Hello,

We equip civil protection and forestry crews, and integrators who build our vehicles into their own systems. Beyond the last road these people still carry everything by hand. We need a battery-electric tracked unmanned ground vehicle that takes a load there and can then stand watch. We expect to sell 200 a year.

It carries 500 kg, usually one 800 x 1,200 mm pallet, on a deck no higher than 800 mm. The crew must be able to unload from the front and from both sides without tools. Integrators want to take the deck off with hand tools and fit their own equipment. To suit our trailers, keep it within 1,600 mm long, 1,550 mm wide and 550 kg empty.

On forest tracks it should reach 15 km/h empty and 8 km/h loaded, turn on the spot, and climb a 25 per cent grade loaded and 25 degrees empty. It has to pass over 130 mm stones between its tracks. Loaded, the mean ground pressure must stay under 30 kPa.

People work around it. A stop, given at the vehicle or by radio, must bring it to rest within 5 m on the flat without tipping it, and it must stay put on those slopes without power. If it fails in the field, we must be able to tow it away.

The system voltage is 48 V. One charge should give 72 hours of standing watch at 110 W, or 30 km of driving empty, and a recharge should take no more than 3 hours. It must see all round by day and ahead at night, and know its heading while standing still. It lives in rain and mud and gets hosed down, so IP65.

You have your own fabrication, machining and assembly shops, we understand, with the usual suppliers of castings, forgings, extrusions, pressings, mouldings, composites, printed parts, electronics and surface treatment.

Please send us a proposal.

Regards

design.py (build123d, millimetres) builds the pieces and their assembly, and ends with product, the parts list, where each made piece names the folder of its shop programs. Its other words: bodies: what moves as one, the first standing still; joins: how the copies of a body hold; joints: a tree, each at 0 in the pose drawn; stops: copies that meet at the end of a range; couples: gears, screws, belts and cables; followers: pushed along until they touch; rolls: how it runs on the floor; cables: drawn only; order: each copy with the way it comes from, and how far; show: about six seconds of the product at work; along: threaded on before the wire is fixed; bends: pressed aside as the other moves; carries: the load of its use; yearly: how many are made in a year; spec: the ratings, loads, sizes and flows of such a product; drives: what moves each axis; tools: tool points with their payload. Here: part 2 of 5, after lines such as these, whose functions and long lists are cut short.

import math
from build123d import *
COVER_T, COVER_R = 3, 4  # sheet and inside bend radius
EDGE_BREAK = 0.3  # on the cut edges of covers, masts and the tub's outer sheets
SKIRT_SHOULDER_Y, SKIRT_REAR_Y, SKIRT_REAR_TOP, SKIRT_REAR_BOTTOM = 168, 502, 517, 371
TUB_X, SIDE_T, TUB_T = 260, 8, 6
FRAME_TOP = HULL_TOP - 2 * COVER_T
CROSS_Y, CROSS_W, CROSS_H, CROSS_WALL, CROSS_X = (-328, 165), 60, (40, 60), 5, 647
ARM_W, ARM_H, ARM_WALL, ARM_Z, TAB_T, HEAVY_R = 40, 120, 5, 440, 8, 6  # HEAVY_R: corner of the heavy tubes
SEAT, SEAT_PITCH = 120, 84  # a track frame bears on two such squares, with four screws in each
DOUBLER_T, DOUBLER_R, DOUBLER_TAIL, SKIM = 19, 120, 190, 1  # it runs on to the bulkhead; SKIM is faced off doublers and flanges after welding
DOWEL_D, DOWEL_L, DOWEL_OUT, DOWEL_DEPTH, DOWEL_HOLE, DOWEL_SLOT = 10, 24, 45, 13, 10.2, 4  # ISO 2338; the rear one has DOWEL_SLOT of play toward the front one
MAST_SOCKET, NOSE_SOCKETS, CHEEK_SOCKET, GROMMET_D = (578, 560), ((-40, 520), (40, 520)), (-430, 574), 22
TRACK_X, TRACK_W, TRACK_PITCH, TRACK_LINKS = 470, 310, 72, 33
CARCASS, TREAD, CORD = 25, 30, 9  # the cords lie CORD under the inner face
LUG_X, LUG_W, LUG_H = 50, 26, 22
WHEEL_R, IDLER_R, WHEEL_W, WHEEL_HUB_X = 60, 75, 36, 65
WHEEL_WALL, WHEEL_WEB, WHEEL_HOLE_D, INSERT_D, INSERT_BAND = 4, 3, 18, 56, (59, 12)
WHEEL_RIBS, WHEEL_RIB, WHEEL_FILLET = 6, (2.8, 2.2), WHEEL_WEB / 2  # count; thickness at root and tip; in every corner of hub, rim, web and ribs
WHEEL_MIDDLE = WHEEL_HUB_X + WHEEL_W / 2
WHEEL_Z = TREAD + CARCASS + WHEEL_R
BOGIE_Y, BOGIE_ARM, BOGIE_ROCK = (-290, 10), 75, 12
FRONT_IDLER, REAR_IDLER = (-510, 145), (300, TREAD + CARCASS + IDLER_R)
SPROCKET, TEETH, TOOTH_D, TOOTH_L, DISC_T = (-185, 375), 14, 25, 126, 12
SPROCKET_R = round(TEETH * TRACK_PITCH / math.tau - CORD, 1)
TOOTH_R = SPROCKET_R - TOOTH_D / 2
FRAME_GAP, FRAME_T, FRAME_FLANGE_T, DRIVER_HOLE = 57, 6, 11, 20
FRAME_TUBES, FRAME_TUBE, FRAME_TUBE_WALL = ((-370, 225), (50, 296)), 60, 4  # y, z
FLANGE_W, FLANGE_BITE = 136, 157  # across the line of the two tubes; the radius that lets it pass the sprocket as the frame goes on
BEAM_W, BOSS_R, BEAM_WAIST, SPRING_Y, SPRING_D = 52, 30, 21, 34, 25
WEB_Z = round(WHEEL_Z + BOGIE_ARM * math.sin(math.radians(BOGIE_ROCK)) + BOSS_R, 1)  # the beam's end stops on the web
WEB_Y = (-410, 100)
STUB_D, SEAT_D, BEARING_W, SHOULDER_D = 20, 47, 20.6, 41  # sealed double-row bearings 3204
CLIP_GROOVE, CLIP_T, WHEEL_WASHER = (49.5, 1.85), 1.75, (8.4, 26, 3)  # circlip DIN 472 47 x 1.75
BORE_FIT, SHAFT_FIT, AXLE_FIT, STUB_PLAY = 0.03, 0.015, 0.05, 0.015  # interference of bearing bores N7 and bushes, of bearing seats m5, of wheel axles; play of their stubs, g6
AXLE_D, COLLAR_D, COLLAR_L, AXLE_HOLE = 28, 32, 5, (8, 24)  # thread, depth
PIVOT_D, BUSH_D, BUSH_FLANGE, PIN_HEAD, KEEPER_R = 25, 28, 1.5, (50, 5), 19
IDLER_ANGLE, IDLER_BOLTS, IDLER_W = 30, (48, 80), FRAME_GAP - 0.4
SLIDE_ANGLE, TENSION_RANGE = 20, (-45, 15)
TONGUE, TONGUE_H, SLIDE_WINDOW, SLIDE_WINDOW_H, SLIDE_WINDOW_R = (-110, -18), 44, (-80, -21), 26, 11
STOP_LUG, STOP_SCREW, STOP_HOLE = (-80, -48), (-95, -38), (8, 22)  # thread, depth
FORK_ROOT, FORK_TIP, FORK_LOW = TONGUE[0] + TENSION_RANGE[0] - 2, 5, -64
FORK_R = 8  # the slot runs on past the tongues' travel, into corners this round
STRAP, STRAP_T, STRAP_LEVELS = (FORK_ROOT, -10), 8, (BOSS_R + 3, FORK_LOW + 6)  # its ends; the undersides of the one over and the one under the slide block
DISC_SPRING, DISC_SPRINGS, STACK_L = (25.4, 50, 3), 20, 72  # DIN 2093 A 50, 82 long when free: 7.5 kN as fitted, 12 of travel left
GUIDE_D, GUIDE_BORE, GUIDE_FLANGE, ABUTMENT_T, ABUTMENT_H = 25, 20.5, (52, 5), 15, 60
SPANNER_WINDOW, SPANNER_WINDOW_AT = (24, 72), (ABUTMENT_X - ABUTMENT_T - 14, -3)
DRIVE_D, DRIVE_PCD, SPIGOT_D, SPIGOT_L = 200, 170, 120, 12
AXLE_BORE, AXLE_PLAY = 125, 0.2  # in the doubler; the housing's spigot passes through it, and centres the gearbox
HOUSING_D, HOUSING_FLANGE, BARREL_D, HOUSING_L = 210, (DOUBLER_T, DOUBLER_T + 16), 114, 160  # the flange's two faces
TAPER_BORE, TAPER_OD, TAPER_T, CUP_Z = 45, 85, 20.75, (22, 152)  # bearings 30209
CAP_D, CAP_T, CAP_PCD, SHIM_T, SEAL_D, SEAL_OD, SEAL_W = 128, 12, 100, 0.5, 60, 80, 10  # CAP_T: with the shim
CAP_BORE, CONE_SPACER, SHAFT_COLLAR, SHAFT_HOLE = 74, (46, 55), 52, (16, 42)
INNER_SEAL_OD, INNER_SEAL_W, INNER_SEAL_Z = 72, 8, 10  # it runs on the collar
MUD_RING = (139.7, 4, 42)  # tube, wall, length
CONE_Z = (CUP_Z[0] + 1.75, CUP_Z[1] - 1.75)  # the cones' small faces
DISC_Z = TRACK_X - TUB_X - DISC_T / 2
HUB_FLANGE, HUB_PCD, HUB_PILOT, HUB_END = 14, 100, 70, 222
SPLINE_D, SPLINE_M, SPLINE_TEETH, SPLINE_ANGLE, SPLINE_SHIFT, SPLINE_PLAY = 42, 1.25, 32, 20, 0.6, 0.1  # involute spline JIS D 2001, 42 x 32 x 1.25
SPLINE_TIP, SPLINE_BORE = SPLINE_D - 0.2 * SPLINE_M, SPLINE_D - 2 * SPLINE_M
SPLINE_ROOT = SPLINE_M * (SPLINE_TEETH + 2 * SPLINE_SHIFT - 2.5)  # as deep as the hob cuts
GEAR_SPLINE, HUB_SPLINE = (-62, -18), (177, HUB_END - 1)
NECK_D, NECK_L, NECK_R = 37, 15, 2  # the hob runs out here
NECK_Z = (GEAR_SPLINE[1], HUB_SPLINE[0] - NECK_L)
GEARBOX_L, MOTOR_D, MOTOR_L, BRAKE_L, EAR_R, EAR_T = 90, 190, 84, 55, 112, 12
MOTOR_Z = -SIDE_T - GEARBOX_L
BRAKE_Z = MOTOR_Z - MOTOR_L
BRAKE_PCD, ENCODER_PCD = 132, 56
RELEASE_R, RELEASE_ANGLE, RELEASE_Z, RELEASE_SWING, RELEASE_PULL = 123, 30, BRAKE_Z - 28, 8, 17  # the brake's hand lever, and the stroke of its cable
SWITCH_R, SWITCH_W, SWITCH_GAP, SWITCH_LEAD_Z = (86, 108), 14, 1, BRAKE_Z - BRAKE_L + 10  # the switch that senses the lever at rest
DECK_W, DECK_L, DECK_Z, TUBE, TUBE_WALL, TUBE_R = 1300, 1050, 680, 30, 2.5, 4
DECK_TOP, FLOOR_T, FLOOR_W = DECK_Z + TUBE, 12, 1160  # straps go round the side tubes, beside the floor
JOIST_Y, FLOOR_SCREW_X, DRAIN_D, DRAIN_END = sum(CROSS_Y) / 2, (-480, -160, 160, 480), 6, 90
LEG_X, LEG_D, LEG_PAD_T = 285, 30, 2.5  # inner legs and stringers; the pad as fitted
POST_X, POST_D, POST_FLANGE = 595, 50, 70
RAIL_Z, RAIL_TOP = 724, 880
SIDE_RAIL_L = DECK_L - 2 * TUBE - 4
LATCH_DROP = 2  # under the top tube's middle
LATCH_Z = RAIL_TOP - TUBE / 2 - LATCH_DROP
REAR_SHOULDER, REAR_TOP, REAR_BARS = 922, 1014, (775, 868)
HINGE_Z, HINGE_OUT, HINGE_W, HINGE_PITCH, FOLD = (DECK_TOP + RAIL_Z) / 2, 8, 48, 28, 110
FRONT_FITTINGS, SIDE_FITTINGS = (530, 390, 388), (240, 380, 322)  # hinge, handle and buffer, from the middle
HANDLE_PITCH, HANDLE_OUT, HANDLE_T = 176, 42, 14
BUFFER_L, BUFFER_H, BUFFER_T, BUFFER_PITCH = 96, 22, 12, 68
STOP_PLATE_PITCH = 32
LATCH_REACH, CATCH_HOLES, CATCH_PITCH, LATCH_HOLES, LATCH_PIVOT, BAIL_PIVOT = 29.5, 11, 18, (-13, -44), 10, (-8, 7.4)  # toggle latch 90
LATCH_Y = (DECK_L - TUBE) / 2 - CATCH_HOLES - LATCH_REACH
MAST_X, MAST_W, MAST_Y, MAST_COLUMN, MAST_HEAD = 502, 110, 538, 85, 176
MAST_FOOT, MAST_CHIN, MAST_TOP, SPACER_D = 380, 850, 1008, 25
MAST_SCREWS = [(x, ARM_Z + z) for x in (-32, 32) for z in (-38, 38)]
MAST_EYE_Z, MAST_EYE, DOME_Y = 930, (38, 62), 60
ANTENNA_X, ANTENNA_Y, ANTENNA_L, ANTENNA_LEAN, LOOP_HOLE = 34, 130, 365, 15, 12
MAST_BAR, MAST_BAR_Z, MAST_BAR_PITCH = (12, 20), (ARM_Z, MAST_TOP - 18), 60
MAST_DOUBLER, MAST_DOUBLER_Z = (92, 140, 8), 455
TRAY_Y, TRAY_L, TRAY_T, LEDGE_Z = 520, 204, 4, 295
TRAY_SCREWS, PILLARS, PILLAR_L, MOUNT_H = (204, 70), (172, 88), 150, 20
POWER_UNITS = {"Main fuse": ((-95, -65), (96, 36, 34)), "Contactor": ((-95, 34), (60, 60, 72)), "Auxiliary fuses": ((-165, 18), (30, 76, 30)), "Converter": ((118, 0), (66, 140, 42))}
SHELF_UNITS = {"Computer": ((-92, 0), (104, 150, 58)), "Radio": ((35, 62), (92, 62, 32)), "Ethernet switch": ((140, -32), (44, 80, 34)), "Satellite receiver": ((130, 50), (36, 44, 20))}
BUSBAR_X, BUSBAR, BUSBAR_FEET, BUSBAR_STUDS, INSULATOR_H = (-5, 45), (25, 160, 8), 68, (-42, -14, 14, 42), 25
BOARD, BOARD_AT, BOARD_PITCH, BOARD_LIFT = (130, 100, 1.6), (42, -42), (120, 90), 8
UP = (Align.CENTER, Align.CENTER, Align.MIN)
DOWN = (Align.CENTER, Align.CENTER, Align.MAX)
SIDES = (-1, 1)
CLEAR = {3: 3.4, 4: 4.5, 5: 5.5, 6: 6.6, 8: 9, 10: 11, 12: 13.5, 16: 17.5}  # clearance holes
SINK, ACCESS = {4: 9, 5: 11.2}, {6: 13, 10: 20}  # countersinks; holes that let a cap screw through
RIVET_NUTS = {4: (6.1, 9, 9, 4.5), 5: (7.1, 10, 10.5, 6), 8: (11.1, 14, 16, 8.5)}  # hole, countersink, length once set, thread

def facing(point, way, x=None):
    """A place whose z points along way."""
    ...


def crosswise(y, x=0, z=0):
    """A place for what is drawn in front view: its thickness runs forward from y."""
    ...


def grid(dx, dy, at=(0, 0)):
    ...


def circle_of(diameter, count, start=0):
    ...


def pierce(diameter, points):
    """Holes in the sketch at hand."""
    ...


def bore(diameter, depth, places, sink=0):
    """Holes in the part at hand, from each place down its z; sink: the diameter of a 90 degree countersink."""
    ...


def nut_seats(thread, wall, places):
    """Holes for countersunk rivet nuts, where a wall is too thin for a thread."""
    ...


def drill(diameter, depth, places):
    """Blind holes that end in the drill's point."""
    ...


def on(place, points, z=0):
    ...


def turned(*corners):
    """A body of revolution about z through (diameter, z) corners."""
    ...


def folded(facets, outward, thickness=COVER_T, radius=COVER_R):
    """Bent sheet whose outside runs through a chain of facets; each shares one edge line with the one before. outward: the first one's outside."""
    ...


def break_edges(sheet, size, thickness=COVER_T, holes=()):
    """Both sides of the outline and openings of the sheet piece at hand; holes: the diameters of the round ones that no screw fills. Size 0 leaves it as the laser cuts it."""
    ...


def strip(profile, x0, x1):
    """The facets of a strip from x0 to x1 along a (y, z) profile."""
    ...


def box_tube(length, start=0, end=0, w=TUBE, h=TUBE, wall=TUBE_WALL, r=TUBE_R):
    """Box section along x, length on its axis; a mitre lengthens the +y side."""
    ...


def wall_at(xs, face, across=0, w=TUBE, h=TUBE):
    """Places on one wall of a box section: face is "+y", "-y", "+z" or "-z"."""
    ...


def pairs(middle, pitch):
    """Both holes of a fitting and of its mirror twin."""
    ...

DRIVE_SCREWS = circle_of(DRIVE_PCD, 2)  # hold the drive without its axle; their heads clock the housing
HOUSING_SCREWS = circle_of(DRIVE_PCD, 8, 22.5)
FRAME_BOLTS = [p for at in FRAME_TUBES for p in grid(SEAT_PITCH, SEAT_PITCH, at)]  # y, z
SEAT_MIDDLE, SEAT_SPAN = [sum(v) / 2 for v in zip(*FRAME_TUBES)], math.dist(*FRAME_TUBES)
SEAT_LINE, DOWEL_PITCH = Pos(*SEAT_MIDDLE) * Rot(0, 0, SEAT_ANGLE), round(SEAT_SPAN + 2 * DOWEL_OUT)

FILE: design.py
# ---- Masts: y runs rearward from the front face

def mast_side(inner, edge):
    with BuildPart() as side:
        with BuildSketch() as outline:
            Polygon((0, MAST_FOOT), (MAST_COLUMN, MAST_FOOT), (MAST_COLUMN, MAST_CHIN), (MAST_HEAD, MAST_CHIN), (MAST_HEAD, MAST_TOP), (0, MAST_TOP), align=None)
            fillet(outline.vertices().group_by(Axis.Y)[-1].sort_by(Axis.X)[0], COVER_R + COVER_T)
            if inner:
                pierce(GROMMET_D, [(MAST_SOCKET[0] - MAST_Y, MAST_SOCKET[1])])
        extrude(amount=COVER_T)
        break_edges(side, edge)
    return side.part


def make_mast_outer_side(edge=EDGE_BREAK):
    return mast_side(False, edge)


def make_mast_inner_side(edge=EDGE_BREAK):
    return mast_side(True, edge)


def mast_front(antennas, edge):
    half, front, top = MAST_W / 2 - COVER_T, crosswise(0), Pos(0, 0, MAST_TOP)
    with BuildPart() as sheet:
        add(folded(strip([(0, MAST_FOOT), (0, MAST_TOP), (MAST_HEAD, MAST_TOP)], -half, half), (0, -1, 0)))
        with BuildSketch(Plane(front)):
            with Locations((0, MAST_EYE_Z)):
                SlotOverall(MAST_EYE[1], MAST_EYE[0], rotation=90)
        extrude(amount=-COVER_T, mode=Mode.SUBTRACT)
        bore(CLEAR[8], COVER_T, on(front, MAST_SCREWS))
        bore(16.5, COVER_T, on(top, [(0, DOME_Y)]))
        bore(CLEAR[4], COVER_T, on(top, [(s * 17, 28) for s in SIDES]), sink=SINK[4])  # the camera's screws
        if antennas:
            bore(12.5, COVER_T, on(top, [(s * ANTENNA_X, ANTENNA_Y) for s in SIDES]))
            bore(LOOP_HOLE, COVER_T, on(top, [(0, ANTENNA_Y)]))
        break_edges(sheet, edge)
    return sheet.part


def make_radio_mast_front(edge=EDGE_BREAK):
    return mast_front(True, edge)


def make_camera_mast_front(edge=EDGE_BREAK):
    return mast_front(False, edge)


def make_mast_doubler():  # spreads the foot's screws
    with BuildPart() as plate:
        with BuildSketch():
            with Locations((0, MAST_DOUBLER_Z)):
                RectangleRounded(*MAST_DOUBLER[:2], 8)
            pierce(CLEAR[8], MAST_SCREWS)
        extrude(amount=-MAST_DOUBLER[2])
    return plate.part


def make_mast_bar():  # takes the back's screws
    with BuildPart() as bar:
        Box(MAST_W - 2 * COVER_T, MAST_BAR[1], MAST_BAR[0], align=DOWN)
        bore(5, MAST_BAR[0], [Pos(s * MAST_BAR_PITCH / 2, 0) for s in SIDES])
    return bar.part


MAST_BACK_SCREWS = list(zip((MAST_COLUMN, MAST_HEAD), MAST_BAR_Z))


def make_mast_back(edge=EDGE_BREAK):
    half = MAST_W / 2 - COVER_T - 0.5
    with BuildPart() as sheet:
        add(folded(strip([(MAST_HEAD, MAST_TOP - COVER_T - 0.5), (MAST_HEAD, MAST_CHIN), (MAST_COLUMN, MAST_CHIN), (MAST_COLUMN, MAST_FOOT)], -half, half), (0, 1, 0)))
        bore(CLEAR[5], COVER_T, [facing((s * MAST_BAR_PITCH / 2, y, z), (0, 1, 0)) for s in SIDES for y, z in MAST_BACK_SCREWS])
        break_edges(sheet, edge)
    return sheet.part


def make_mast_spacer():
    with BuildPart() as spacer:
        Cylinder(SPACER_D / 2, MAST_Y - SKIRT_REAR_Y, align=UP)
        Hole(CLEAR[8] / 2)
    return spacer.part


# ---- Deck and railings: a frame's tubes lie in its plane with +y outward

def make_deck_post():
    high = DECK_Z - FRAME_TOP - COVER_T
    with BuildPart() as post:
        add(turned((0, 0), (POST_D - 2, 0), (POST_D, 1), (POST_D, high - 14), (POST_FLANGE, high - 8), (POST_FLANGE, high - 1), (POST_FLANGE - 2, high), (0, high)))
        Hole(10 / 2)  # tapped M10 from both ends
    return post.part


def drains(length):
    bore(DRAIN_D, TUBE_WALL, wall_at([s * (length / 2 - DRAIN_END) for s in SIDES], "-z"))


def deck_edge(length, fittings=None):
    with BuildPart() as tube:
        add(box_tube(length - TUBE, 45, 45))
        if fittings:
            hinge, handle, _ = fittings
            nut_seats(5, TUBE_WALL, wall_at(pairs(hinge, HINGE_PITCH), "+y"))
            bore(CLEAR[6], TUBE_WALL, wall_at(pairs(handle, HANDLE_PITCH), "+y"))
            bore(ACCESS[6], TUBE_WALL, wall_at(pairs(handle, HANDLE_PITCH), "-y"))  # the handle's screws go in here
            drains(length)
    return tube.part


def make_deck_front_tube():
    return deck_edge(DECK_W, FRONT_FITTINGS)


def make_deck_rear_tube():
    return deck_edge(DECK_W)


def make_deck_side_tube():
    return deck_edge(DECK_L, SIDE_FITTINGS)


def make_deck_bearer():
    with BuildPart() as tube:
        add(box_tube(DECK_W - 2 * TUBE))
        nut_seats(5, TUBE_WALL, wall_at(FLOOR_SCREW_X, "+z"))
        drains(DECK_W)
        bore(CLEAR[10], TUBE_WALL, wall_at([s * POST_X for s in SIDES], "-z"))
        bore(ACCESS[10], TUBE_WALL, wall_at([s * POST_X for s in SIDES], "+z"))
    return tube.part


def make_deck_joist():
    with BuildPart() as tube:
        add(box_tube(DECK_W - 2 * TUBE))
        nut_seats(5, TUBE_WALL, wall_at(FLOOR_SCREW_X, "+z"))
    return tube.part


def make_deck_stringer():  # hands the joist's load to the inner legs
    with BuildPart() as tube:
        add(box_tube(JOIST_Y - CROSS_Y[0] - TUBE))
    return tube.part


LEG_Z = FRAME_TOP + COVER_T + LEG_PAD_T


def make_deck_leg():  # stands on a cross member, beside the tub
    with BuildPart() as leg:
        Cylinder(LEG_D / 2, DECK_Z - LEG_Z, align=UP)
    return leg.part


FLOOR_SCREWS = [(x, y) for x in FLOOR_SCREW_X for y in (*CROSS_Y, JOIST_Y)]


def make_deck_floor():
    with BuildPart() as floor:
        Box(FLOOR_W, DECK_L, FLOOR_T, align=UP)
        bore(CLEAR[5], FLOOR_T, on(Location(), FLOOR_SCREWS, FLOOR_T), sink=SINK[5])
    return floor.part


def rail_bar(length, holes=(), thread=5, across=0):
    """A mitred railing tube, with rivet nuts in its outer face, +z."""
    with BuildPart() as tube:
        add(box_tube(length - TUBE, 45, 45))
        if holes:
            nut_seats(thread, TUBE_WALL, wall_at(holes, "+z", across))
    return tube.part


def make_front_rail_top():
    return rail_bar(DECK_W)


def make_front_rail_bottom():
    return rail_bar(DECK_W, pairs(FRONT_FITTINGS[0], HINGE_PITCH) + pairs(FRONT_FITTINGS[2], BUFFER_PITCH))


def make_side_rail_top():
    return rail_bar(SIDE_RAIL_L, [s * (LATCH_Y + x) for s in SIDES for x in LATCH_HOLES], 4, -LATCH_DROP)


def make_side_rail_bottom():
    return rail_bar(SIDE_RAIL_L, pairs(SIDE_FITTINGS[0], HINGE_PITCH) + pairs(SIDE_FITTINGS[2], BUFFER_PITCH))


RAIL_H, RAIL_MIDDLE = RAIL_TOP - RAIL_Z, (RAIL_TOP + RAIL_Z) / 2


def make_front_rail_post():
    with BuildPart() as tube:
        add(box_tube(RAIL_H - TUBE, 45, 45))
        nut_seats(4, TUBE_WALL, wall_at([LATCH_Z - RAIL_MIDDLE + s * CATCH_PITCH / 2 for s in SIDES], "+y"))
    return tube.part


def make_side_rail_post():
    return rail_bar(RAIL_H, [s * STOP_PLATE_PITCH / 2 for s in SIDES], 4)


def make_rail_stay():
    with BuildPart() as tube:
        add(box_tube(RAIL_H - 2 * TUBE))
    return tube.part


KNEE = TUBE / 2 * math.tan(math.radians(22.5))  # a 45 degree corner's mitre, from the outside to the axis
SHOULDER_RISE = REAR_TOP - REAR_SHOULDER
REAR_POST_L = REAR_SHOULDER - KNEE - DECK_TOP


def make_rear_rail_post():
    with BuildPart() as tube:
        add(box_tube(REAR_POST_L, 0, 22.5))
        nut_seats(4, TUBE_WALL, wall_at([LATCH_Z - DECK_TOP - REAR_POST_L / 2 + s * CATCH_PITCH / 2 for s in SIDES], "+y"))
    return tube.part


def make_rear_rail_shoulder():
    with BuildPart() as tube:
        add(box_tube(SHOULDER_RISE * math.sqrt(2) - 2 * KNEE, 22.5, 22.5))
    return tube.part


def make_rear_rail_top():
    with BuildPart() as tube:
        add(box_tube(DECK_W - 2 * SHOULDER_RISE - 2 * KNEE, 22.5, 22.5))
    return tube.part


def make_rear_rail_bar():
    with BuildPart() as tube:
        add(box_tube(DECK_W - 2 * TUBE))
    return tube.part


def make_rail_stop():
    """Laps onto the corner post, so that a side railing cannot fall inward."""
    with BuildPart() as plate:
        with BuildSketch():
            with Locations((9, 0)):
                RectangleRounded(36, 58, 6)
            pierce(CLEAR[4], [(0, s * STOP_PLATE_PITCH / 2) for s in SIDES])
        extrude(amount=COVER_T)
    return plate.part


def make_rail_buffer():
    """Lands on the handle when the railing is let down."""
    with BuildPart() as buffer:
        with BuildSketch():
            RectangleRounded(BUFFER_L, BUFFER_H, 4)
        extrude(amount=BUFFER_T)
        bore(CLEAR[5], BUFFER_T, [Pos(s * BUFFER_PITCH / 2, 0, BUFFER_T) for s in SIDES], sink=SINK[5])
    return buffer.part


# ---- Running gear: drawn in side view, x rearward, y up, z across

SLIDE_LINE = Pos(*REAR_IDLER) * Rot(0, 0, -SLIDE_ANGLE)


def make_frame_plate():
    bolts, low = idler_bolts(), WHEEL_Z + 35
    on_slide = lambda *points: [tuple((SLIDE_LINE * Pos(*p)).position)[:2] for p in points]
    reach, flat = SEAT_PITCH / 2, SEAT_PITCH / 2 - 15  # the ears' corners are cut back, to let a driver at the upper screws
    ears = [[(y - reach, z + flat), (y - flat, z + reach), (y + flat, z + reach), (y + reach, z + flat)] for y, z in FRAME_TUBES]
    fork = on_slide((FORK_TIP, TONGUE_H / 2), (FORK_ROOT - FORK_R, TONGUE_H / 2), (FORK_ROOT - FORK_R, -TONGUE_H / 2), (FORK_TIP, -TONGUE_H / 2))
    lobes = [[(b + 45, low), (b + 22, WHEEL_Z - 26), (b - 22, WHEEL_Z - 26), (b - 45, low)] for b in BOGIE_Y[::-1]]
    outline = [(bolts[0][0] - 22, low), (bolts[0][0] - 22, low + 40), *ears[0], (BOGIE_Y[0], 208), (-50, 208), *ears[1], *on_slide((FORK_TIP, 48)), *fork,
               *on_slide((FORK_TIP, -40), (STRAP[1] + 3, FORK_LOW), (STRAP[0] - 3, FORK_LOW)), (WEB_Y[1] + 6, low), *lobes[0], *lobes[1]]
    with BuildPart() as plate:
        with BuildSketch() as side:
            Polygon(*outline, align=None)
            corners = lambda points: [v for v in side.vertices() if any(math.dist((v.X, v.Y), p) < 0.1 for p in points)]
            fillet(corners(fork[::3]), 2)
            fillet(corners(fork[1:3]), FORK_R)
            fillet(corners([p for p in outline if p not in fork]), 12)
            with Locations(*[(y, z + 0.5) for y, z in FRAME_TUBES]):  # the tubes bear on the lower edges
                RectangleRounded(FRAME_TUBE + 1, FRAME_TUBE + 1, HEAVY_R, mode=Mode.SUBTRACT)
            with Locations(SLIDE_LINE * Pos(STOP_SCREW[0] + sum(TENSION_RANGE) / 2, STOP_SCREW[1])):  # ends the tensioner's travel
                SlotCenterToCenter(TENSION_RANGE[1] - TENSION_RANGE[0] - 0.6, 13.6, mode=Mode.SUBTRACT)
            with Locations(SLIDE_LINE * Pos(*SPANNER_WINDOW_AT)):  # a 30 mm open spanner reaches the tension screw from the side
                RectangleRounded(*SPANNER_WINDOW, 6, mode=Mode.SUBTRACT)
            pierce(DRIVER_HOLE, [(y + s * reach, z - reach) for y, z in FRAME_TUBES for s in SIDES])  # for the lower screws
            pierce(PIVOT_D, [(b, WHEEL_Z) for b in BOGIE_Y])
            pierce(5, [(b, WHEEL_Z + KEEPER_R) for b in BOGIE_Y])
            pierce(IDLER_BOLT_HOLE, bolts)
        extrude(amount=FRAME_T)
    return plate.part


def idler_bolts():
    a = math.radians(IDLER_ANGLE)
    return [(FRONT_IDLER[0] + d * math.cos(a), FRONT_IDLER[1] + d * math.sin(a)) for d in IDLER_BOLTS]


SPRING_PLACES = [b + s * SPRING_Y for b in BOGIE_Y for s in SIDES]


def make_frame_web():
    with BuildPart() as web:
        with BuildSketch():
            with Locations((0, sum(WEB_Y) / 2)):
                Rectangle(FRAME_GAP, WEB_Y[1] - WEB_Y[0])
            pierce(6, [(0, y) for y in SPRING_PLACES])
        extrude(amount=FRAME_T)
    return web.part


def make_fork_strap():
    """Two of them close the idler's fork into a box, against the side force of a turn. They are welded from outside only."""
    with BuildPart() as strap:
        with BuildSketch():
            Rectangle(STRAP[1] - STRAP[0], FRAME_GAP)
        extrude(amount=STRAP_T)
    return strap.part


ABUTMENT_HOLE = GUIDE_D + 0.5


def make_abutment():  # the recoil spring's seat
    with BuildPart() as plate:
        with BuildSketch():
            Rectangle(FRAME_GAP, ABUTMENT_H)
            pierce(ABUTMENT_HOLE, [(0, 0)])
        extrude(amount=ABUTMENT_T)
    return plate.part


def make_spring_guide():
    """Clamped between the tension screw's nut and its washer: its length sets the discs' preload."""
    (across, thick), end = GUIDE_FLANGE, -STACK_L - ABUTMENT_T
    with BuildPart() as guide:
        add(turned((GUIDE_BORE, thick), (across - 1, thick), (across, thick - 0.5), (across, 0), (GUIDE_D + 1, 0), (GUIDE_D, -0.5), (GUIDE_D, end + 0.5), (GUIDE_D - 1, end), (GUIDE_BORE, end)))
    return guide.part


FRAME_TUBE_X = (TUB_X + DOUBLER_T + FRAME_FLANGE_T, TRACK_X + FRAME_GAP / 2 + FRAME_T + 5)


def make_frame_tube():
    with BuildPart() as tube:
        add(box_tube(FRAME_TUBE_X[1] - FRAME_TUBE_X[0], w=FRAME_TUBE, h=FRAME_TUBE, wall=FRAME_TUBE_WALL, r=HEAVY_R))
    return tube.part


def frame_flange(side):
    """Both seats of a track frame in one plate, drawn along the line of its tubes: a round hole for the front dowel, and a slot for the rear one."""
    along = lambda points: [SEAT_LINE.inverse() * Pos(*p) for p in points]
    (y, z), half = FRAME_TUBES[0], SEAT / 2
    with BuildPart() as flange:
        with BuildSketch() as outline:
            Rectangle(2 * SEAT_SPAN, FLANGE_W)
            with Locations(*along([(y - half, z - half)])):  # its ends stand upright, and its foot lies level
                Rectangle(FRAME_TUBES[1][0] - y + SEAT, 2 * SEAT, align=Align.MIN, mode=Mode.INTERSECT)
            pierce(2 * FLANGE_BITE, along([SPROCKET]))
            fillet(outline.vertices(), 12)
            pierce(CLEAR[12], along(FRAME_BOLTS))
            pierce(DOWEL_HOLE, [(-DOWEL_PITCH / 2, 0)])
            with Locations((DOWEL_PITCH / 2, 0)):
                SlotCenterToCenter(DOWEL_SLOT, DOWEL_HOLE, mode=Mode.SUBTRACT)
        extrude(amount=FRAME_FLANGE_T)
        if side < 0:
            mirror(about=Plane.YZ, mode=Mode.REPLACE)
    return flange.part


def make_right_frame_flange():
    return frame_flange(-1)


def make_left_frame_flange():
    return frame_flange(1)


IDLER_BOLT_HOLE = 12.5


def axle_seat(x, width):
    """The axle is pressed in as far as its collar, which lies where a beam's side does."""
    if width > BEAM_W:
        bore(COLLAR_D + 2, (width - BEAM_W) / 2, [Pos(x, 0, width / 2)])
    bore(AXLE_D, (width + BEAM_W) / 2, [Pos(x, 0, BEAM_W / 2)], sink=AXLE_D + 1)


def make_bogie_beam():
    with BuildPart() as beam:
        with BuildSketch() as outline:
            Rectangle(2 * BOGIE_ARM, 2 * BEAM_WAIST)
            with Locations((-BOGIE_ARM, 0), (BOGIE_ARM, 0)):
                Circle(BOSS_R)
            fillet([v for v in outline.vertices() if abs(abs(v.Y) - BEAM_WAIST) < 0.1], 12)
        extrude(amount=BEAM_W / 2, both=True)
        for s in SIDES:
            axle_seat(s * BOGIE_ARM, BEAM_W)
        bore(BUSH_D, BEAM_W, [Pos(0, 0, BEAM_W / 2)], sink=BUSH_D + 1)
    return beam.part


def make_idler_block():
    with BuildPart() as block:
        with BuildSketch():
            Circle(BOSS_R)
            with Locations((IDLER_BOLTS[1], 0)):
                Circle(18)
            make_hull()
        extrude(amount=IDLER_W / 2, both=True)
        axle_seat(0, IDLER_W)
        bore(IDLER_BOLT_HOLE, IDLER_W, [Pos(d, 0, IDLER_W / 2) for d in IDLER_BOLTS])
    return block.part


SLIDE_W = FRAME_GAP - 1
SLIDE_OVER = FRAME_GAP + 2 * FRAME_T


def make_slide_block():  # screw, tongues and axle lie in one line
    with BuildPart() as block:
        with BuildSketch() as outline:
            Polygon((TONGUE[0], STOP_LUG[1]), STOP_LUG, (STOP_LUG[0], -BOSS_R), (0, -BOSS_R), (0, BOSS_R), (TONGUE[0], BOSS_R), align=None)
            fillet([v for v in outline.vertices() if (v.X, v.Y) == (STOP_LUG[0], -BOSS_R)], 11)
            Circle(BOSS_R)
        extrude(amount=SLIDE_W / 2, both=True)
        with Locations((sum(TONGUE) / 2, 0, 0)):  # tongues, which run in the frame's fork
            Box(TONGUE[1] - TONGUE[0], TONGUE_H - 0.5, SLIDE_OVER)
        with BuildSketch(), Locations((sum(SLIDE_WINDOW) / 2, 0)):  # room for the screw's end
            RectangleRounded(SLIDE_WINDOW[1] - SLIDE_WINDOW[0], SLIDE_WINDOW_H, SLIDE_WINDOW_R)
        extrude(amount=SLIDE_OVER / 2, both=True, mode=Mode.SUBTRACT)
        axle_seat(0, SLIDE_W)
        drill(*STOP_HOLE, [Pos(*STOP_SCREW, SLIDE_W / 2)])  # M8: the screw's head runs in the frame's slot
        bore(20, sum(SLIDE_WINDOW) / 2 - TONGUE[0], [facing((TONGUE[0], 0, 0), (-1, 0, 0))])  # M20
    return block.part


AXLE_SHOULDER, AXLE_END = WHEEL_MIDDLE - BEARING_W / 2, WHEEL_MIDDLE + BEARING_W / 2 - 0.5  # the washer clamps the inner ring


def make_wheel_axle():  # stands still in its carrier
    stub, seat, side = STUB_D - STUB_PLAY, AXLE_D + AXLE_FIT, BEAM_W / 2
    end = [(AXLE_D - 0.4, AXLE_SHOULDER), (stub, AXLE_SHOULDER), (stub, AXLE_END - 1), (STUB_D - 2, AXLE_END), (0, AXLE_END)]
    middle = [(AXLE_D - 0.4, -side - 2), (seat, -side), (seat, side), (COLLAR_D, side), (COLLAR_D, side + COLLAR_L), (AXLE_D - 0.4, side + COLLAR_L + 4)]
    with BuildPart() as axle:
        add(turned(*[(d, -z) for d, z in end[::-1]], *middle, *end))
        drill(*AXLE_HOLE, [facing((0, 0, s * AXLE_END), (0, 0, s)) for s in SIDES])  # M8
    return axle.part


def insert_outside():
    """Its corners; the band keys it into the wheel."""
    band, wide = INSERT_BAND
    upper = [(band, wide / 2), (INSERT_D, (wide + band - INSERT_D) / 2), (INSERT_D, WHEEL_W / 2)]
    return [(d, -z) for d, z in upper[::-1]] + upper


def make_wheel_insert():
    """Moulded into a wheel; holds its bearing between a shoulder and a circlip."""
    half, seat, ring = WHEEL_W / 2, SEAT_D - BORE_FIT, BEARING_W / 2
    with BuildPart() as insert:
        add(turned((SHOULDER_D, -half), *insert_outside(), (SEAT_D + 1, half), (seat, half - 1), (seat, -ring), (SHOULDER_D, -ring)))
        bore(*CLIP_GROOVE, [Pos(0, 0, ring + CLIP_GROOVE[1])])
    return insert.part


def wheel_pocket(hub, rim, draft):
    """The room between two ribs, on one side of the web, with all its corners rounded."""
    floor, half, (root, tip) = WHEEL_WEB / 2, WHEEL_W / 2, (v / 2 for v in WHEEL_RIB)
    with BuildPart() as pocket:
        with BuildSketch(Plane.XZ):
            Polygon((hub, floor), (rim, floor), (rim + draft, half), (hub - draft, half), align=None)
        revolve(axis=Axis.Z, revolution_arc=360 / WHEEL_RIBS)
        with BuildSketch(Plane.YZ):
            Polygon((-root, floor), (root, floor), (tip, half), (-tip, half), align=None)
        rib = extrude(amount=rim + WHEEL_WALL, mode=Mode.PRIVATE)
        with PolarLocations(0, WHEEL_RIBS):
            add(rib, mode=Mode.SUBTRACT)
        fillet(pocket.edges().filter_by_position(Axis.Z, 0, half - 1), WHEEL_FILLET)
    return pocket.part


def wheel(radius):
    """Parted through the middle of its web; six holes between six ribs."""
    half, hub, rim = WHEEL_W / 2, INSERT_D / 2 + WHEEL_WALL, radius - WHEEL_WALL - 0.3
    draft = half * math.tan(math.radians(1.5))
    upper = [(0, half), (radius - draft - 1, half), (radius - draft, half - 1), (radius, 0)]
    pocket = wheel_pocket(hub, rim, draft)
    with BuildPart() as disc:
        with BuildSketch(Plane.XZ):
            Polygon(*[(r, -z) for r, z in upper], *upper[-2::-1], align=None)
        revolve(axis=Axis.Z)
        with PolarLocations(0, WHEEL_RIBS, start_angle=180 / WHEEL_RIBS):
            add([pocket, pocket.mirror(Plane.XY)], mode=Mode.SUBTRACT)
        with PolarLocations((hub + rim) / 2, WHEEL_RIBS):
            Hole(WHEEL_HOLE_D / 2)
        add(turned((0, -half), *insert_outside(), (0, half)), mode=Mode.SUBTRACT)
    return disc.part


def make_road_wheel():
    return wheel(WHEEL_R)


def make_idler_wheel():
    return wheel(IDLER_R)


PIN_D, PIN_L = PIVOT_D - 0.05, FRAME_GAP + 2 * FRAME_T + 2


def make_bogie_pin():
    d, (across, high) = PIN_D, PIN_HEAD
    with BuildPart() as pin:
        add(turned((0, high), (across - 1, high), (across, high - 0.5), (across, 0), (d, 0), (d, 1 - PIN_L), (d - 2, -PIN_L), (0, -PIN_L)))
        bore(CLEAR[5], high, [Pos(KEEPER_R, 0, high)])  # the screw that keeps it
    return pin.part


# ---- Track drive: z runs outward from the tub's outer face

O_RING, O_RING_GROOVE, HOUSING_BORE = (190, 3), (189.6, 198, 2.4), 66  # bore and cord; the groove's two diameters and depth, outside the bolts
HEAD_POCKET = (14, 9)  # over each of the drive's own screws

def make_axle_housing():
    (inner, outer, deep), (face, top), seat = O_RING_GROOVE, HOUSING_FLANGE, INNER_SEAL_Z + INNER_SEAL_W
    with BuildPart() as housing:
        add(turned((HOUSING_BORE, seat), (INNER_SEAL_OD, seat), (INNER_SEAL_OD, 1 - SPIGOT_L), (INNER_SEAL_OD + 1.4, -SPIGOT_L),
                   (SPIGOT_D - 2, -SPIGOT_L), (SPIGOT_D - 0.05, 1 - SPIGOT_L), (SPIGOT_D - 0.05, -3), (AXLE_BORE - AXLE_PLAY, 1), (AXLE_BORE - AXLE_PLAY, face),
                   (inner, face), (inner, face + deep), (outer, face + deep), (outer, face),
                   (HOUSING_D - 2, face), (HOUSING_D, face + 1), (HOUSING_D, top - 1), (HOUSING_D - 2, top), (BARREL_D + 20, top), (BARREL_D, top + 10), (BARREL_D, HOUSING_L - 1), (BARREL_D - 2, HOUSING_L),
                   (TAPER_OD + 2, HOUSING_L), (TAPER_OD - BORE_FIT, HOUSING_L - 1), (TAPER_OD - BORE_FIT, CUP_Z[0]), (HOUSING_BORE, CUP_Z[0])))
        bore(CLEAR[10], top - face, on(Location(), HOUSING_SCREWS, top))
        drill(6, 20, on(Location(), circle_of(CAP_PCD, 6), HOUSING_L))
        drill(*HEAD_POCKET, [facing((*p, face), (0, 0, -1)) for p in DRIVE_SCREWS])
    return housing.part


def make_bearing_cap():
    top, seat = HOUSING_L + CAP_T, HOUSING_L + CAP_T - SEAL_W
    with BuildPart() as cap:
        add(turned((CAP_BORE, CUP_Z[1]), (TAPER_OD - 1.1, CUP_Z[1]), (TAPER_OD - 0.1, CUP_Z[1] + 0.5), (TAPER_OD - 0.1, HOUSING_L + SHIM_T), (CAP_D, HOUSING_L + SHIM_T), (CAP_D, top - 1), (CAP_D - 2, top),
                   (SEAL_OD + 1.4, top), (SEAL_OD, top - 0.7), (SEAL_OD, seat), (CAP_BORE, seat)))
        bore(CLEAR[6], CAP_T, on(Location(), circle_of(CAP_PCD, 6), top))
    return cap.part


def make_cap_shim():
    """Cut from 0.3 to 0.8 thick: the one that just preloads the taper bearings goes in, with flange sealant."""
    with BuildPart() as shim:
        with BuildSketch():
            Circle(BARREL_D / 2)
            pierce(TAPER_OD + 0.6, [(0, 0)])
            pierce(CLEAR[6], circle_of(CAP_PCD, 6))
        extrude(amount=SHIM_T)
    return shim.part


SLIP = 0.04  # the hub slides on


def flank(d, side, play=0, tooth=0):
    """The point at this diameter on one flank of a spline's tooth."""
    involute, pressure = lambda a: math.tan(a) - a, math.radians(SPLINE_ANGLE)
    half = (math.pi / 2 + 2 * SPLINE_SHIFT * math.tan(pressure)) / SPLINE_TEETH + involute(pressure) - involute(math.acos(SPLINE_M * SPLINE_TEETH * math.cos(pressure) / d)) + play / d
    angle = math.tau * tooth / SPLINE_TEETH + side * half
    return d / 2 * math.cos(angle), d / 2 * math.sin(angle)


def spline_hole():
    """The outline of a splined bore."""
    return [flank(d, side, SPLINE_PLAY, k) for k in range(SPLINE_TEETH) for d, side in ((SPLINE_BORE, -1), (SPLINE_D, -1), (SPLINE_D, 1), (SPLINE_BORE, 1))]


def shaft_blank(tip=SPLINE_TIP):
    (start, _), (_, end), pilot = GEAR_SPLINE, HUB_SPLINE, TAPER_BORE - SLIP
    with BuildPart() as blank:
        add(turned((0, start), (tip - 2, start), (tip, start + 1), (tip, NECK_Z[0] + NECK_L), (SHAFT_COLLAR, INNER_SEAL_Z - 4), (SHAFT_COLLAR, CONE_Z[0]),
                   (TAPER_BORE + SHAFT_FIT, CONE_Z[0]), (TAPER_BORE + SHAFT_FIT, CONE_Z[1]), (pilot, CONE_Z[1]), (pilot, NECK_Z[1] - 1.5), (tip, NECK_Z[1]), (tip, end - 1), (tip - 2, end), (0, end)))
        drill(*SHAFT_HOLE, [Pos(0, 0, end)])  # M16
    return blank.part


def make_drive_shaft():
    depths = (SPLINE_ROOT, SPLINE_M * SPLINE_TEETH, SPLINE_D)
    with BuildSketch() as gap:
        with BuildLine():
            sides = [[flank(d, side, tooth=k) for d in depths] for k, side in ((0, 1), (1, -1))]
            for points in sides:
                ThreePointArc(*points)
            for k in (0, -1):
                Line(sides[0][k], sides[1][k])
        make_face()
    with BuildPart() as shaft:
        add(shaft_blank())
        with BuildSketch(Plane.XZ), Locations(*[(NECK_D / 2 + 5, z + NECK_L / 2) for z in NECK_Z]):
            RectangleRounded(10, NECK_L, NECK_R)
        revolve(axis=Axis.Z, mode=Mode.SUBTRACT)
        for start, end in (GEAR_SPLINE, HUB_SPLINE):
            with BuildSketch(Plane.XY.offset(start - NECK_R)), PolarLocations(0, SPLINE_TEETH):
                add(gap.sketch)
            extrude(amount=end - start + 2 * NECK_R, dir=(0, 0, 1), mode=Mode.SUBTRACT)
    return shaft.part


def make_cone_spacer():
    with BuildPart() as sleeve:
        Cylinder(CONE_SPACER[1] / 2, CUP_Z[1] - CUP_Z[0] - 2 * TAPER_T, align=UP)
        Hole(CONE_SPACER[0] / 2)
    return sleeve.part


def hub_blank():
    back = DISC_Z - HUB_FLANGE
    return turned((TAPER_BORE + 2, CONE_Z[1]), (SEAL_D - 6, CONE_Z[1]), (SEAL_D, CONE_Z[1] + 6), (SEAL_D, back - 5), (SEAL_D + 10, back), (CAP_D - 2, back), (CAP_D, back + 1), (CAP_D, DISC_Z), (HUB_PILOT, DISC_Z),
                  (HUB_PILOT, HUB_END - 1), (HUB_PILOT - 2, HUB_END), (SPLINE_BORE, HUB_END), (SPLINE_BORE, HUB_SPLINE[0]), (TAPER_BORE, HUB_SPLINE[0] - 3), (TAPER_BORE, CONE_Z[1] + 1))


def make_sprocket_hub():
    with BuildPart() as hub:
        add(hub_blank())
        bore(12, HUB_FLANGE, on(Location(), circle_of(HUB_PCD, 6), DISC_Z))
        with BuildSketch(Plane.XY.offset(CONE_Z[1])):
            Polygon(*spline_hole(), align=None)
        extrude(amount=HUB_END - CONE_Z[1], mode=Mode.SUBTRACT)
    return hub.part


def make_hub_washer():  # laid in flange sealant, which shuts the spline; wider than the disc's bore, to keep an unscrewed disc on in towing
    with BuildPart() as washer:
        with BuildSketch():
            Circle(73 / 2)
            pierce(CLEAR[16], [(0, 0)])
        extrude(amount=TAB_T)
    return washer.part


def make_sprocket_disc():
    with BuildPart() as disc:
        with BuildSketch():
            Circle(TOOTH_R + 6)
            pierce(TOOTH_D + 0.4, circle_of(2 * TOOTH_R + 0.4, TEETH, 90))  # the pins are welded lying on the bottom
            pierce(HUB_PILOT + 0.3, [(0, 0)])
            pierce(CLEAR[12], circle_of(HUB_PCD, 6))
            pierce(40, circle_of(190, TEETH // 2, 90 + 180 / TEETH))
        extrude(amount=DISC_T)
    return disc.part


def make_mud_ring():  # reaches over hub and bearing cap; the room under it is packed with grease
    outside, wall, length = MUD_RING
    with BuildPart() as shield:
        Cylinder(outside / 2, length, align=DOWN)
        bore(outside - 2 * wall, length, [Location()])
    return shield.part


def make_sprocket_pin():
    with BuildPart() as pin:
        Cylinder(TOOTH_D / 2, TOOTH_L)
    return pin.part


# ---- Track

TRACK_WHEELS = [(*SPROCKET, SPROCKET_R), (*REAR_IDLER, IDLER_R), (BOGIE_Y[0] - BOGIE_ARM, WHEEL_Z, WHEEL_R), (*FRONT_IDLER, IDLER_R)]
# Direction of the outward normal on the straight run that leaves each wheel
TRACK_RUNS = [math.atan2(b[1] - a[1], b[0] - a[0]) + math.acos((a[2] - b[2]) / math.dist(a[:2], b[:2])) for a, b in zip(TRACK_WHEELS, TRACK_WHEELS[1:] + TRACK_WHEELS[:1])]


def track_line(out):
    """The loop that lies this far outside the track's inner face."""
    spot = lambda k, a: Vector(TRACK_WHEELS[k][0], TRACK_WHEELS[k][1]) + Vector(math.cos(a), math.sin(a)) * (TRACK_WHEELS[k][2] + out)
    edges = []
    for k, leave in enumerate(TRACK_RUNS):
        wrap = (TRACK_RUNS[k - 1] - leave) % math.tau
        edges += [Edge.make_three_point_arc(spot(k, leave + wrap), spot(k, leave + wrap / 2), spot(k, leave)), Edge.make_line(spot(k, leave), spot((k + 1) % len(TRACK_RUNS), leave))]
    return Wire(edges)


def tread_bar(edge):
    """Steps back across the middle, and falls to this height at the track's edges."""
    half, rows = TRACK_W / 2 - 0.5, []
    for z, shift, high in ((half, -10, edge), (half - 14, -10, TREAD), (78, -10, TREAD), (52, 10, TREAD)):
        top = 14 - (high + 4) / 4
        rows.append([(shift - 14, CARCASS - 4, z), (shift + 14, CARCASS - 4, z), (shift + top, CARCASS + high, z), (shift - top, CARCASS + high, z)])
    rows += [[(x, y, -z) for x, y, z in row] for row in rows[::-1]]
    facets = [rows[0], rows[-1]] + [[a[k - 1], a[k], b[k], b[k - 1]] for a, b in zip(rows, rows[1:]) for k in range(4)]
    return Solid(Shell([Face(Wire.make_polygon(facet)) for facet in facets])).fix()


def make_track():
    cords = track_line(CORD)
    pitch = cords.length / TRACK_LINKS
    first = (TRACK_RUNS[-1] - math.pi / 2) % math.tau * (SPROCKET_R + CORD) + pitch / 2  # a sprocket pin stands at the top
    bars = [tread_bar(TREAD - 16), tread_bar(TREAD)]  # every other one is lower at the edges
    lug = Solid.extrude(Face(Wire.make_polygon([(-19, 3), (19, 3), (11, -LUG_H), (-11, -LUG_H)])), (0, 0, LUG_W))
    with BuildPart() as track:
        extrude(Face(track_line(CARCASS), [track_line(0)]), amount=TRACK_W / 2, both=True)
        blocks = []
        for k in range(TRACK_LINKS):
            u = (first + k * pitch) % cords.length / cords.length
            link = facing(cords.position_at(u), (0, 0, 1), cords.tangent_at(u)) * Pos(0, -CORD)
            blocks += [link * bars[k % 2], *[link * Pos(0, 0, side * LUG_X - LUG_W / 2) * lug for side in SIDES]]
        add(blocks)
    return track.part


# ---- Electrics

def unit_feet(at, size):
    """The two screws of a boxed unit, at opposite corners of its foot."""
    return [(at[0] + s * (size[0] / 2 + 6), at[1] + s * (size[1] / 2 - 8)) for s in SIDES]


def make_power_tray():
    with BuildPart() as tray:
        with BuildSketch():
            RectangleRounded(2 * TRAY_SCREWS[0] + 24, TRAY_L, 8)
            pierce(CLEAR[6], grid(*(2 * v for v in TRAY_SCREWS)) + grid(*(2 * v for v in PILLARS)) + [(x, s * BUSBAR_FEET) for x in BUSBAR_X for s in SIDES])
            pierce(4, [p for unit in POWER_UNITS.values() for p in unit_feet(*unit)])
        extrude(amount=-TRAY_T)
    return tray.part


def make_electronics_tray():
    with BuildPart() as tray:
        with BuildSketch():
            RectangleRounded(2 * PILLARS[0] + 28, TRAY_L, 8)
            pierce(CLEAR[6], grid(*(2 * v for v in PILLARS)))
            pierce(4, [p for unit in SHELF_UNITS.values() for p in unit_feet(*unit)])
            pierce(4.2, grid(*BOARD_PITCH, BOARD_AT))  # M3 clinch standoffs
        extrude(amount=-TRAY_T)
    return tray.part


def make_busbar():
    with BuildPart() as bar:
        Box(*BUSBAR, align=UP)
        bore(CLEAR[6], BUSBAR[2], [Pos(0, s * BUSBAR_FEET, BUSBAR[2]) for s in SIDES])
        bore(8, BUSBAR[2], [Pos(0, y, BUSBAR[2]) for y in BUSBAR_STUDS])
    return bar.part


def make_controller_board():
    with BuildPart() as board:
        with BuildSketch():
            RectangleRounded(*BOARD[:2], 3)
            pierce(3.2, grid(*BOARD_PITCH))
        extrude(amount=BOARD[2])
    return board.part


# ---- Standard parts: a screw's head bears on z = 0

SCREW_HEADS = {  # across, height, socket
    "ISO4762": {4: (7, 4, 3), 5: (8.5, 5, 4), 6: (10, 6, 5), 8: (13, 8, 6), 10: (16, 10, 8), 12: (18, 12, 10)},
    "ISO7380": {3: (5.7, 1.65, 2), 4: (7.6, 2.2, 2.5), 6: (10.5, 3.3, 4)},
    "ISO10642": {4: (8.96, 2.48, 2.5), 5: (11.2, 3.1, 3)},
    "ISO4017": {8: (13, 5.3, 0), 12: (18, 7.5, 0), 16: (24, 10, 0), 20: (30, 12.5, 0)},
}
NUTS = {"ISO7040 M6": (10, 5.2), "ISO7040 M8": (13, 6.8), "ISO7040 M12": (18, 10.8), "ISO4035 M12": (18, 6), "ISO4035 M16": (24, 8), "ISO4032 M20": (30, 18)}


def hexagon(across, low, high):
    return Solid.extrude(Face(Wire.make_polygon([(x, y, low) for x, y in circle_of(across / math.cos(math.pi / 6), 6)])), (0, 0, high - low))


def ring(inside, outside, low, high):
    return turned((inside, low), (outside, low), (outside, high), (inside, high))


def solid(*bodies, less=()):
    with BuildPart() as part:
        add(list(bodies))
        if less:
            add(list(less), mode=Mode.SUBTRACT)
    return part.part


def block(x, y, z, r=0):
    """A box between three pairs of limits, its upright edges rounded."""
    box = Solid.make_box(x[1] - x[0], y[1] - y[0], z[1] - z[0], Plane((x[0], y[0], z[0])))
    return box.fillet(r, box.edges().filter_by(Axis.Z)) if r else box


def rod(diameter, low, high, at=(0, 0)):
    return Solid.make_cylinder(diameter / 2, high - low, Plane((*at, low)))


def make_screw(standard, d, length):
    across, high, socket = SCREW_HEADS[standard][d]
    shank = [(0, -length), (d - 1, -length), (d, 0.5 - length)]
    if standard == "ISO4017":
        return solid(turned(*shank, (d, 0), (0, 0)), hexagon(across, 0, high))
    head = {"ISO4762": [(d, 0), (across, 0), (across, high - d / 10), (across - d / 5, high)], "ISO7380": [(d, 0), (across, 0), (across, high / 5), (0.85 * across, 0.65 * high), (1.25 * socket, high)],
            "ISO10642": [(d, -high), (across, 0)]}[standard]
    top = head[-1][1]
    return solid(turned(*shank, *head, (0, top)), less=[hexagon(socket, top - 0.55 * high, top)])


def make_nut(name):
    (across, high), d = NUTS[name], int(name.split("M")[-1])
    collar = [turned((0, high), (0.94 * across, high), (0.8 * across, high + 0.3 * d), (0, high + 0.3 * d))] if name.startswith("ISO7040") else []  # round the nylon insert
    return solid(hexagon(across, 0, high), *collar, less=[rod(d, 0, 2 * high)])


def make_rivet_nut(d):
    hole, head, length, thread = RIVET_NUTS[d]  # as set, but for the fold behind the wall
    return solid(turned((d + 0.7, 0), (head, 0), (hole, (hole - head) / 2), (hole, -length), (d, -length), (d, thread - length), (d + 0.7, thread - length)))


def make_washer(inside, outside, thick):
    return solid(ring(inside, outside, 0, thick))


def make_clinch_nut():
    return solid(turned((5, -0.9), (6.4, -0.9), (6.4, 0), (8.7, 0), (8.7, 2), (5, 2)))


def make_hole_plug():
    body = turned((0, 1.5), (24, 1.2), (24, 0), (19.9, 0), (19.9, -TUBE_WALL), (20.8, -3.8), (18.9, -8.7), (17.5, -8.7), (17.5, 0), (0, 0))
    return solid(body, less=[Rot(0, 0, a) * block((-12, 12), (-1, 1), (-8.7, -0.8)) for a in (0, 60, 120)])


def make_foot(diameter):
    return solid(turned((0, 0), (diameter, 0), (0.84 * diameter, -3), (0, -3)))


def make_dowel():
    return solid(turned((0, 0), (DOWEL_D - 2, 0), (DOWEL_D, 1), (DOWEL_D, DOWEL_L - 1), (DOWEL_D - 2, DOWEL_L), (0, DOWEL_L)))


def make_bore_circlip():
    return solid(rod(CLIP_GROOVE[0], 0, CLIP_T), less=[rod(42.6, 0, CLIP_T, (0, -0.9)), block((-3.5, 3.5), (-30, 0), (0, CLIP_T))])


def make_hub_cap():
    return solid(turned((45, -5), (SEAT_D - 0.6, -5), (SEAT_D + 0.25, -4), (SEAT_D + 0.25, 0), (52, 0), (52, 1.5), (SEAT_D, 1.5), (45, 7), (38, 9), (0, 9), (0, 8), (37.5, 8), (43.3, 6.3), (45, 1)))


def make_recoil_spring():
    """Discs laid face to face, as fitted; both ends of the stack bear with their outer edges."""
    inside, outside, thick = DISC_SPRING
    each = STACK_L / DISC_SPRINGS
    low = [((outside, inside)[k % 2], k * each) for k in range(DISC_SPRINGS + 1)]
    edge = lambda d: [point for k, (across, z) in enumerate(low) for point in ([(d, z)] if across == d else [(d, max(0, z - each + thick)), (d, min(STACK_L, z + each - thick))])]
    return solid(turned(*edge(outside), (inside + 1, STACK_L), *edge(inside)[-2:0:-1], (inside + 1, 0)))


def make_pivot_bush():
    inside, outside = PIVOT_D + 0.1, BUSH_D + BORE_FIT  # E10 once it is pressed in
    return solid(turned((inside, BUSH_FLANGE), (35, BUSH_FLANGE), (35, 0), (outside, 0), (outside, -18.8), (BUSH_D - 0.8, -20), (inside, -20)))


def make_taper_cup():
    return solid(turned((69.1, 0), (TAPER_OD - 2, 0), (TAPER_OD, 1), (TAPER_OD, 16), (77.6, 16)))


def make_taper_cone():
    return solid(turned((TAPER_BORE, 1.75), (60, 1.75), (70, 2.5), (77.4, 16), (64, TAPER_T), (TAPER_BORE, TAPER_T)))


def make_shaft_seal():
    return solid(turned((SEAL_OD - 1.4, 0), (SEAL_OD + 0.25, 0.8), (SEAL_OD + 0.25, SEAL_W), (74, SEAL_W), (74, SEAL_W - 2), (72, SEAL_W - 2), (72, SEAL_W), (SEAL_D, SEAL_W), (SEAL_D, 1), (SEAL_D + 2, 0)))


def make_inner_seal():
    d, outside, wide = SHAFT_COLLAR, INNER_SEAL_OD, INNER_SEAL_W
    return solid(turned((outside - 1.4, 0), (outside + 0.25, 0.8), (outside + 0.25, wide), (d + 3.5, wide), (d + 3.3, 5.8), (d, 2.2), (d + 3.7, 0.4), (d + 5, 1), (d + 5, 5.8), (outside - 5.6, 5.8), (outside - 5.6, 0)))


def make_housing_o_ring():
    return solid(Solid.make_torus(sum(O_RING) / 2, O_RING[1] / 2))


def make_bogie_spring():
    """Hangs by its stud; drawn as it sits on the beam."""
    high = WEB_Z - WHEEL_Z - BEAM_WAIST + 0.5
    return solid(turned((0, FRAME_T), (6, FRAME_T), (6, 0), (SPRING_D, 0), (SPRING_D, 4 - high), (SPRING_D - 6, -high), (0, -high)))


# ---- Bought drive units, along the axle from the tub's outer face

MOTOR_SHAFT, INPUT_Z, ROTOR_Z = 24, (MOTOR_Z + 2, GEAR_SPLINE[0] - 6), (BRAKE_Z + 18, MOTOR_Z - 18)
EARS = circle_of(2 * EAR_R, 4, 45)
ENCODER_Z = BRAKE_Z - BRAKE_L


def motor_key(low, high, play=0.0):
    return block((0, MOTOR_SHAFT / 2 + 3 + play), (-4, 4), (low, high))


def ears(low):
    return [Rot(0, 0, a) * block((80, EAR_R + 12), (-12, 12), (low, low + EAR_T), 11) for a in (45, 135, 225, 315)]


def make_gearbox():
    case = turned((SPIGOT_D, -SIDE_T), (DRIVE_D, -SIDE_T), (DRIVE_D, -26), (172, -26), (172, MOTOR_Z + EAR_T), (190, MOTOR_Z + EAR_T), (190, MOTOR_Z), (130, MOTOR_Z), (130, MOTOR_Z + 1.5),
                  (34, MOTOR_Z + 1.5), (34, INPUT_Z[0] - 0.2), (44.1, INPUT_Z[0] - 0.2), (44.1, INPUT_Z[1]), (70.1, INPUT_Z[1]), (70.1, -17.8), (60, -17.8), (60, -13), (SPIGOT_D, -13))
    return solid(case, *ears(MOTOR_Z), less=[rod(10, -26, -SIDE_T, p) for p in HOUSING_SCREWS] + [rod(8, -26, -SIDE_T, p) for p in DRIVE_SCREWS] + [rod(8, MOTOR_Z, MOTOR_Z + EAR_T, p) for p in EARS])


def make_gearbox_output():
    low, high = GEAR_SPLINE[0] - 2, GEAR_SPLINE[1]
    return solid(rod(70, INPUT_Z[1] + 0.3, high), less=[Solid.extrude(Face(Wire.make_polygon([(x, y, low) for x, y in spline_hole()])), (0, 0, high - low))])


def make_gearbox_input():
    return solid(rod(44, *INPUT_Z), less=[rod(MOTOR_SHAFT, INPUT_Z[0], INPUT_Z[1] - 2), motor_key(INPUT_Z[0], INPUT_Z[1] - 2, 0.3)])


def make_motor():
    case = turned((MOTOR_SHAFT + 0.1, BRAKE_Z), (MOTOR_D - 8, BRAKE_Z), (MOTOR_D, BRAKE_Z + 4), (MOTOR_D, MOTOR_Z), (129.9, MOTOR_Z), (129.9, MOTOR_Z + 1.2), (MOTOR_SHAFT + 0.1, MOTOR_Z + 1.2),
                  (MOTOR_SHAFT + 0.1, ROTOR_Z[1] + 0.2), (142, ROTOR_Z[1] + 0.2), (142, ROTOR_Z[0] - 0.2), (MOTOR_SHAFT + 0.1, ROTOR_Z[0] - 0.2))
    outlet = block((-34, 34), (82, 104), (BRAKE_Z + 20, MOTOR_Z - 24))
    return solid(case, outlet, *ears(MOTOR_Z - EAR_T), less=[rod(CLEAR[8], MOTOR_Z - EAR_T, MOTOR_Z, p) for p in EARS] + [rod(6, BRAKE_Z, BRAKE_Z + 14, p) for p in circle_of(BRAKE_PCD, 3, 30)])


def make_motor_rotor():
    return solid(rod(MOTOR_SHAFT, BRAKE_Z - 27, INPUT_Z[1] - 3), rod(140, *ROTOR_Z), rod(10, ENCODER_Z - 10, BRAKE_Z), motor_key(INPUT_Z[0] + 1, INPUT_Z[1] - 4), motor_key(BRAKE_Z - 24, BRAKE_Z - 2))


def make_brake():
    case = turned((119, BRAKE_Z), (148, BRAKE_Z), (148, ENCODER_Z + 2), (144, ENCODER_Z), (30, ENCODER_Z), (30, BRAKE_Z - 28), (44, BRAKE_Z - 28), (44, BRAKE_Z - 10.5), (119, BRAKE_Z - 10.5))
    sheath_stop = solid(block((72, RELEASE_R), (-6, 6), (BRAKE_Z - 4, BRAKE_Z)), rod(12, BRAKE_Z - 4, BRAKE_Z, (RELEASE_R, 0)), less=[rod(5, BRAKE_Z - 4, BRAKE_Z, (RELEASE_R, 0))])
    pivots = [Pos(0, s * 77, 0) * along_y(6, 5, 0, RELEASE_Z) for s in SIDES]
    return solid(case, *[Rot(0, 0, RELEASE_ANGLE) * shape for shape in (sheath_stop, *pivots)], less=[rod(6.4, ENCODER_Z, BRAKE_Z, p) for p in circle_of(BRAKE_PCD, 3, 30)] + [rod(4, ENCODER_Z, ENCODER_Z + 10, p) for p in circle_of(ENCODER_PCD, 2)])


def make_brake_lever():
    z = RELEASE_Z
    stirrup = ring(154, 162, z - 6, z + 6) - block((-90, -7), (-90, 90), (z - 6, z + 6))
    shapes = (stirrup, block((79, RELEASE_R), (-6, 6), (z - 3, z + 3)), rod(12, z - 3, z + 3, (RELEASE_R, 0)))
    return solid(*[Rot(0, 0, RELEASE_ANGLE) * shape for shape in shapes], less=[Rot(0, 0, RELEASE_ANGLE) * along_y(6.1, 90, 0, z)])


def make_release_switch():
    """Stands on the brake's case, and senses the lever only while that is at rest."""
    across, face = (-SWITCH_W / 2, SWITCH_W / 2), RELEASE_Z - 3 - SWITCH_GAP
    shapes = (block(SWITCH_R, across, (ENCODER_Z + 2, face), 2), block((70, SWITCH_R[0] + 2), across, (ENCODER_Z + 2, ENCODER_Z + 14)))
    return solid(*[Rot(0, 0, RELEASE_ANGLE) * shape for shape in shapes], less=[rod(148, ENCODER_Z, BRAKE_Z)])


def make_brake_disc():
    return solid(rod(116, BRAKE_Z - 10.3, BRAKE_Z - 0.2), rod(42, BRAKE_Z - 25, BRAKE_Z - 1), less=[rod(MOTOR_SHAFT, BRAKE_Z - 25, BRAKE_Z), motor_key(BRAKE_Z - 25, BRAKE_Z, 0.3)])


def make_encoder():
    return solid(rod(46, ENCODER_Z - 15, ENCODER_Z), block((-34, 34), (-7, 7), (ENCODER_Z - 4, ENCODER_Z), 6), less=[rod(22, ENCODER_Z - 11, ENCODER_Z)] + [rod(CLEAR[4], ENCODER_Z - 4, ENCODER_Z, p) for p in circle_of(ENCODER_PCD, 2)])


# ---- Bought fittings: the back lies on z = 0

def along_y(diameter, half, x, z):
    return Solid.make_cylinder(diameter / 2, 2 * half, Plane((x, -half, z), z_dir=(0, 1, 0)))


def along_x(diameter, low, high, y, z):
    return Solid.make_cylinder(diameter / 2, high - low, Plane((low, y, z), z_dir=(1, 0, 0)))


HINGE_SCREW_Y = HINGE_Z - DECK_Z - TUBE / 2


def hinge_leaf(way, low, high):
    limits = lambda a, b: sorted((way * a, way * b))
    with BuildPart() as leaf:
        add(block((-HINGE_W / 2, HINGE_W / 2), limits(7.6, 33), (0, 6), 5))
        add([along_x(14, low, high, 0, HINGE_OUT), block((low, high), limits(0, 14), (1, 6))])
        bore(CLEAR[5], 6, [Pos(s * HINGE_PITCH / 2, way * HINGE_SCREW_Y, 6) for s in SIDES], sink=SINK[5])
    return leaf.part


def make_hinge_deck_leaf():
    return solid(hinge_leaf(-1, -HINGE_W / 2, -0.1), along_x(6, -1, HINGE_W / 2, 0, HINGE_OUT), along_x(9, HINGE_W / 2 - 1.8, HINGE_W / 2, 0, HINGE_OUT))


def make_hinge_rail_leaf():
    return solid(hinge_leaf(1, 0.1, HINGE_W / 2), less=[along_x(6.1, 0, HINGE_W / 2, 0, HINGE_OUT), along_x(9.4, HINGE_W / 2 - 2, HINGE_W / 2, 0, HINGE_OUT)])
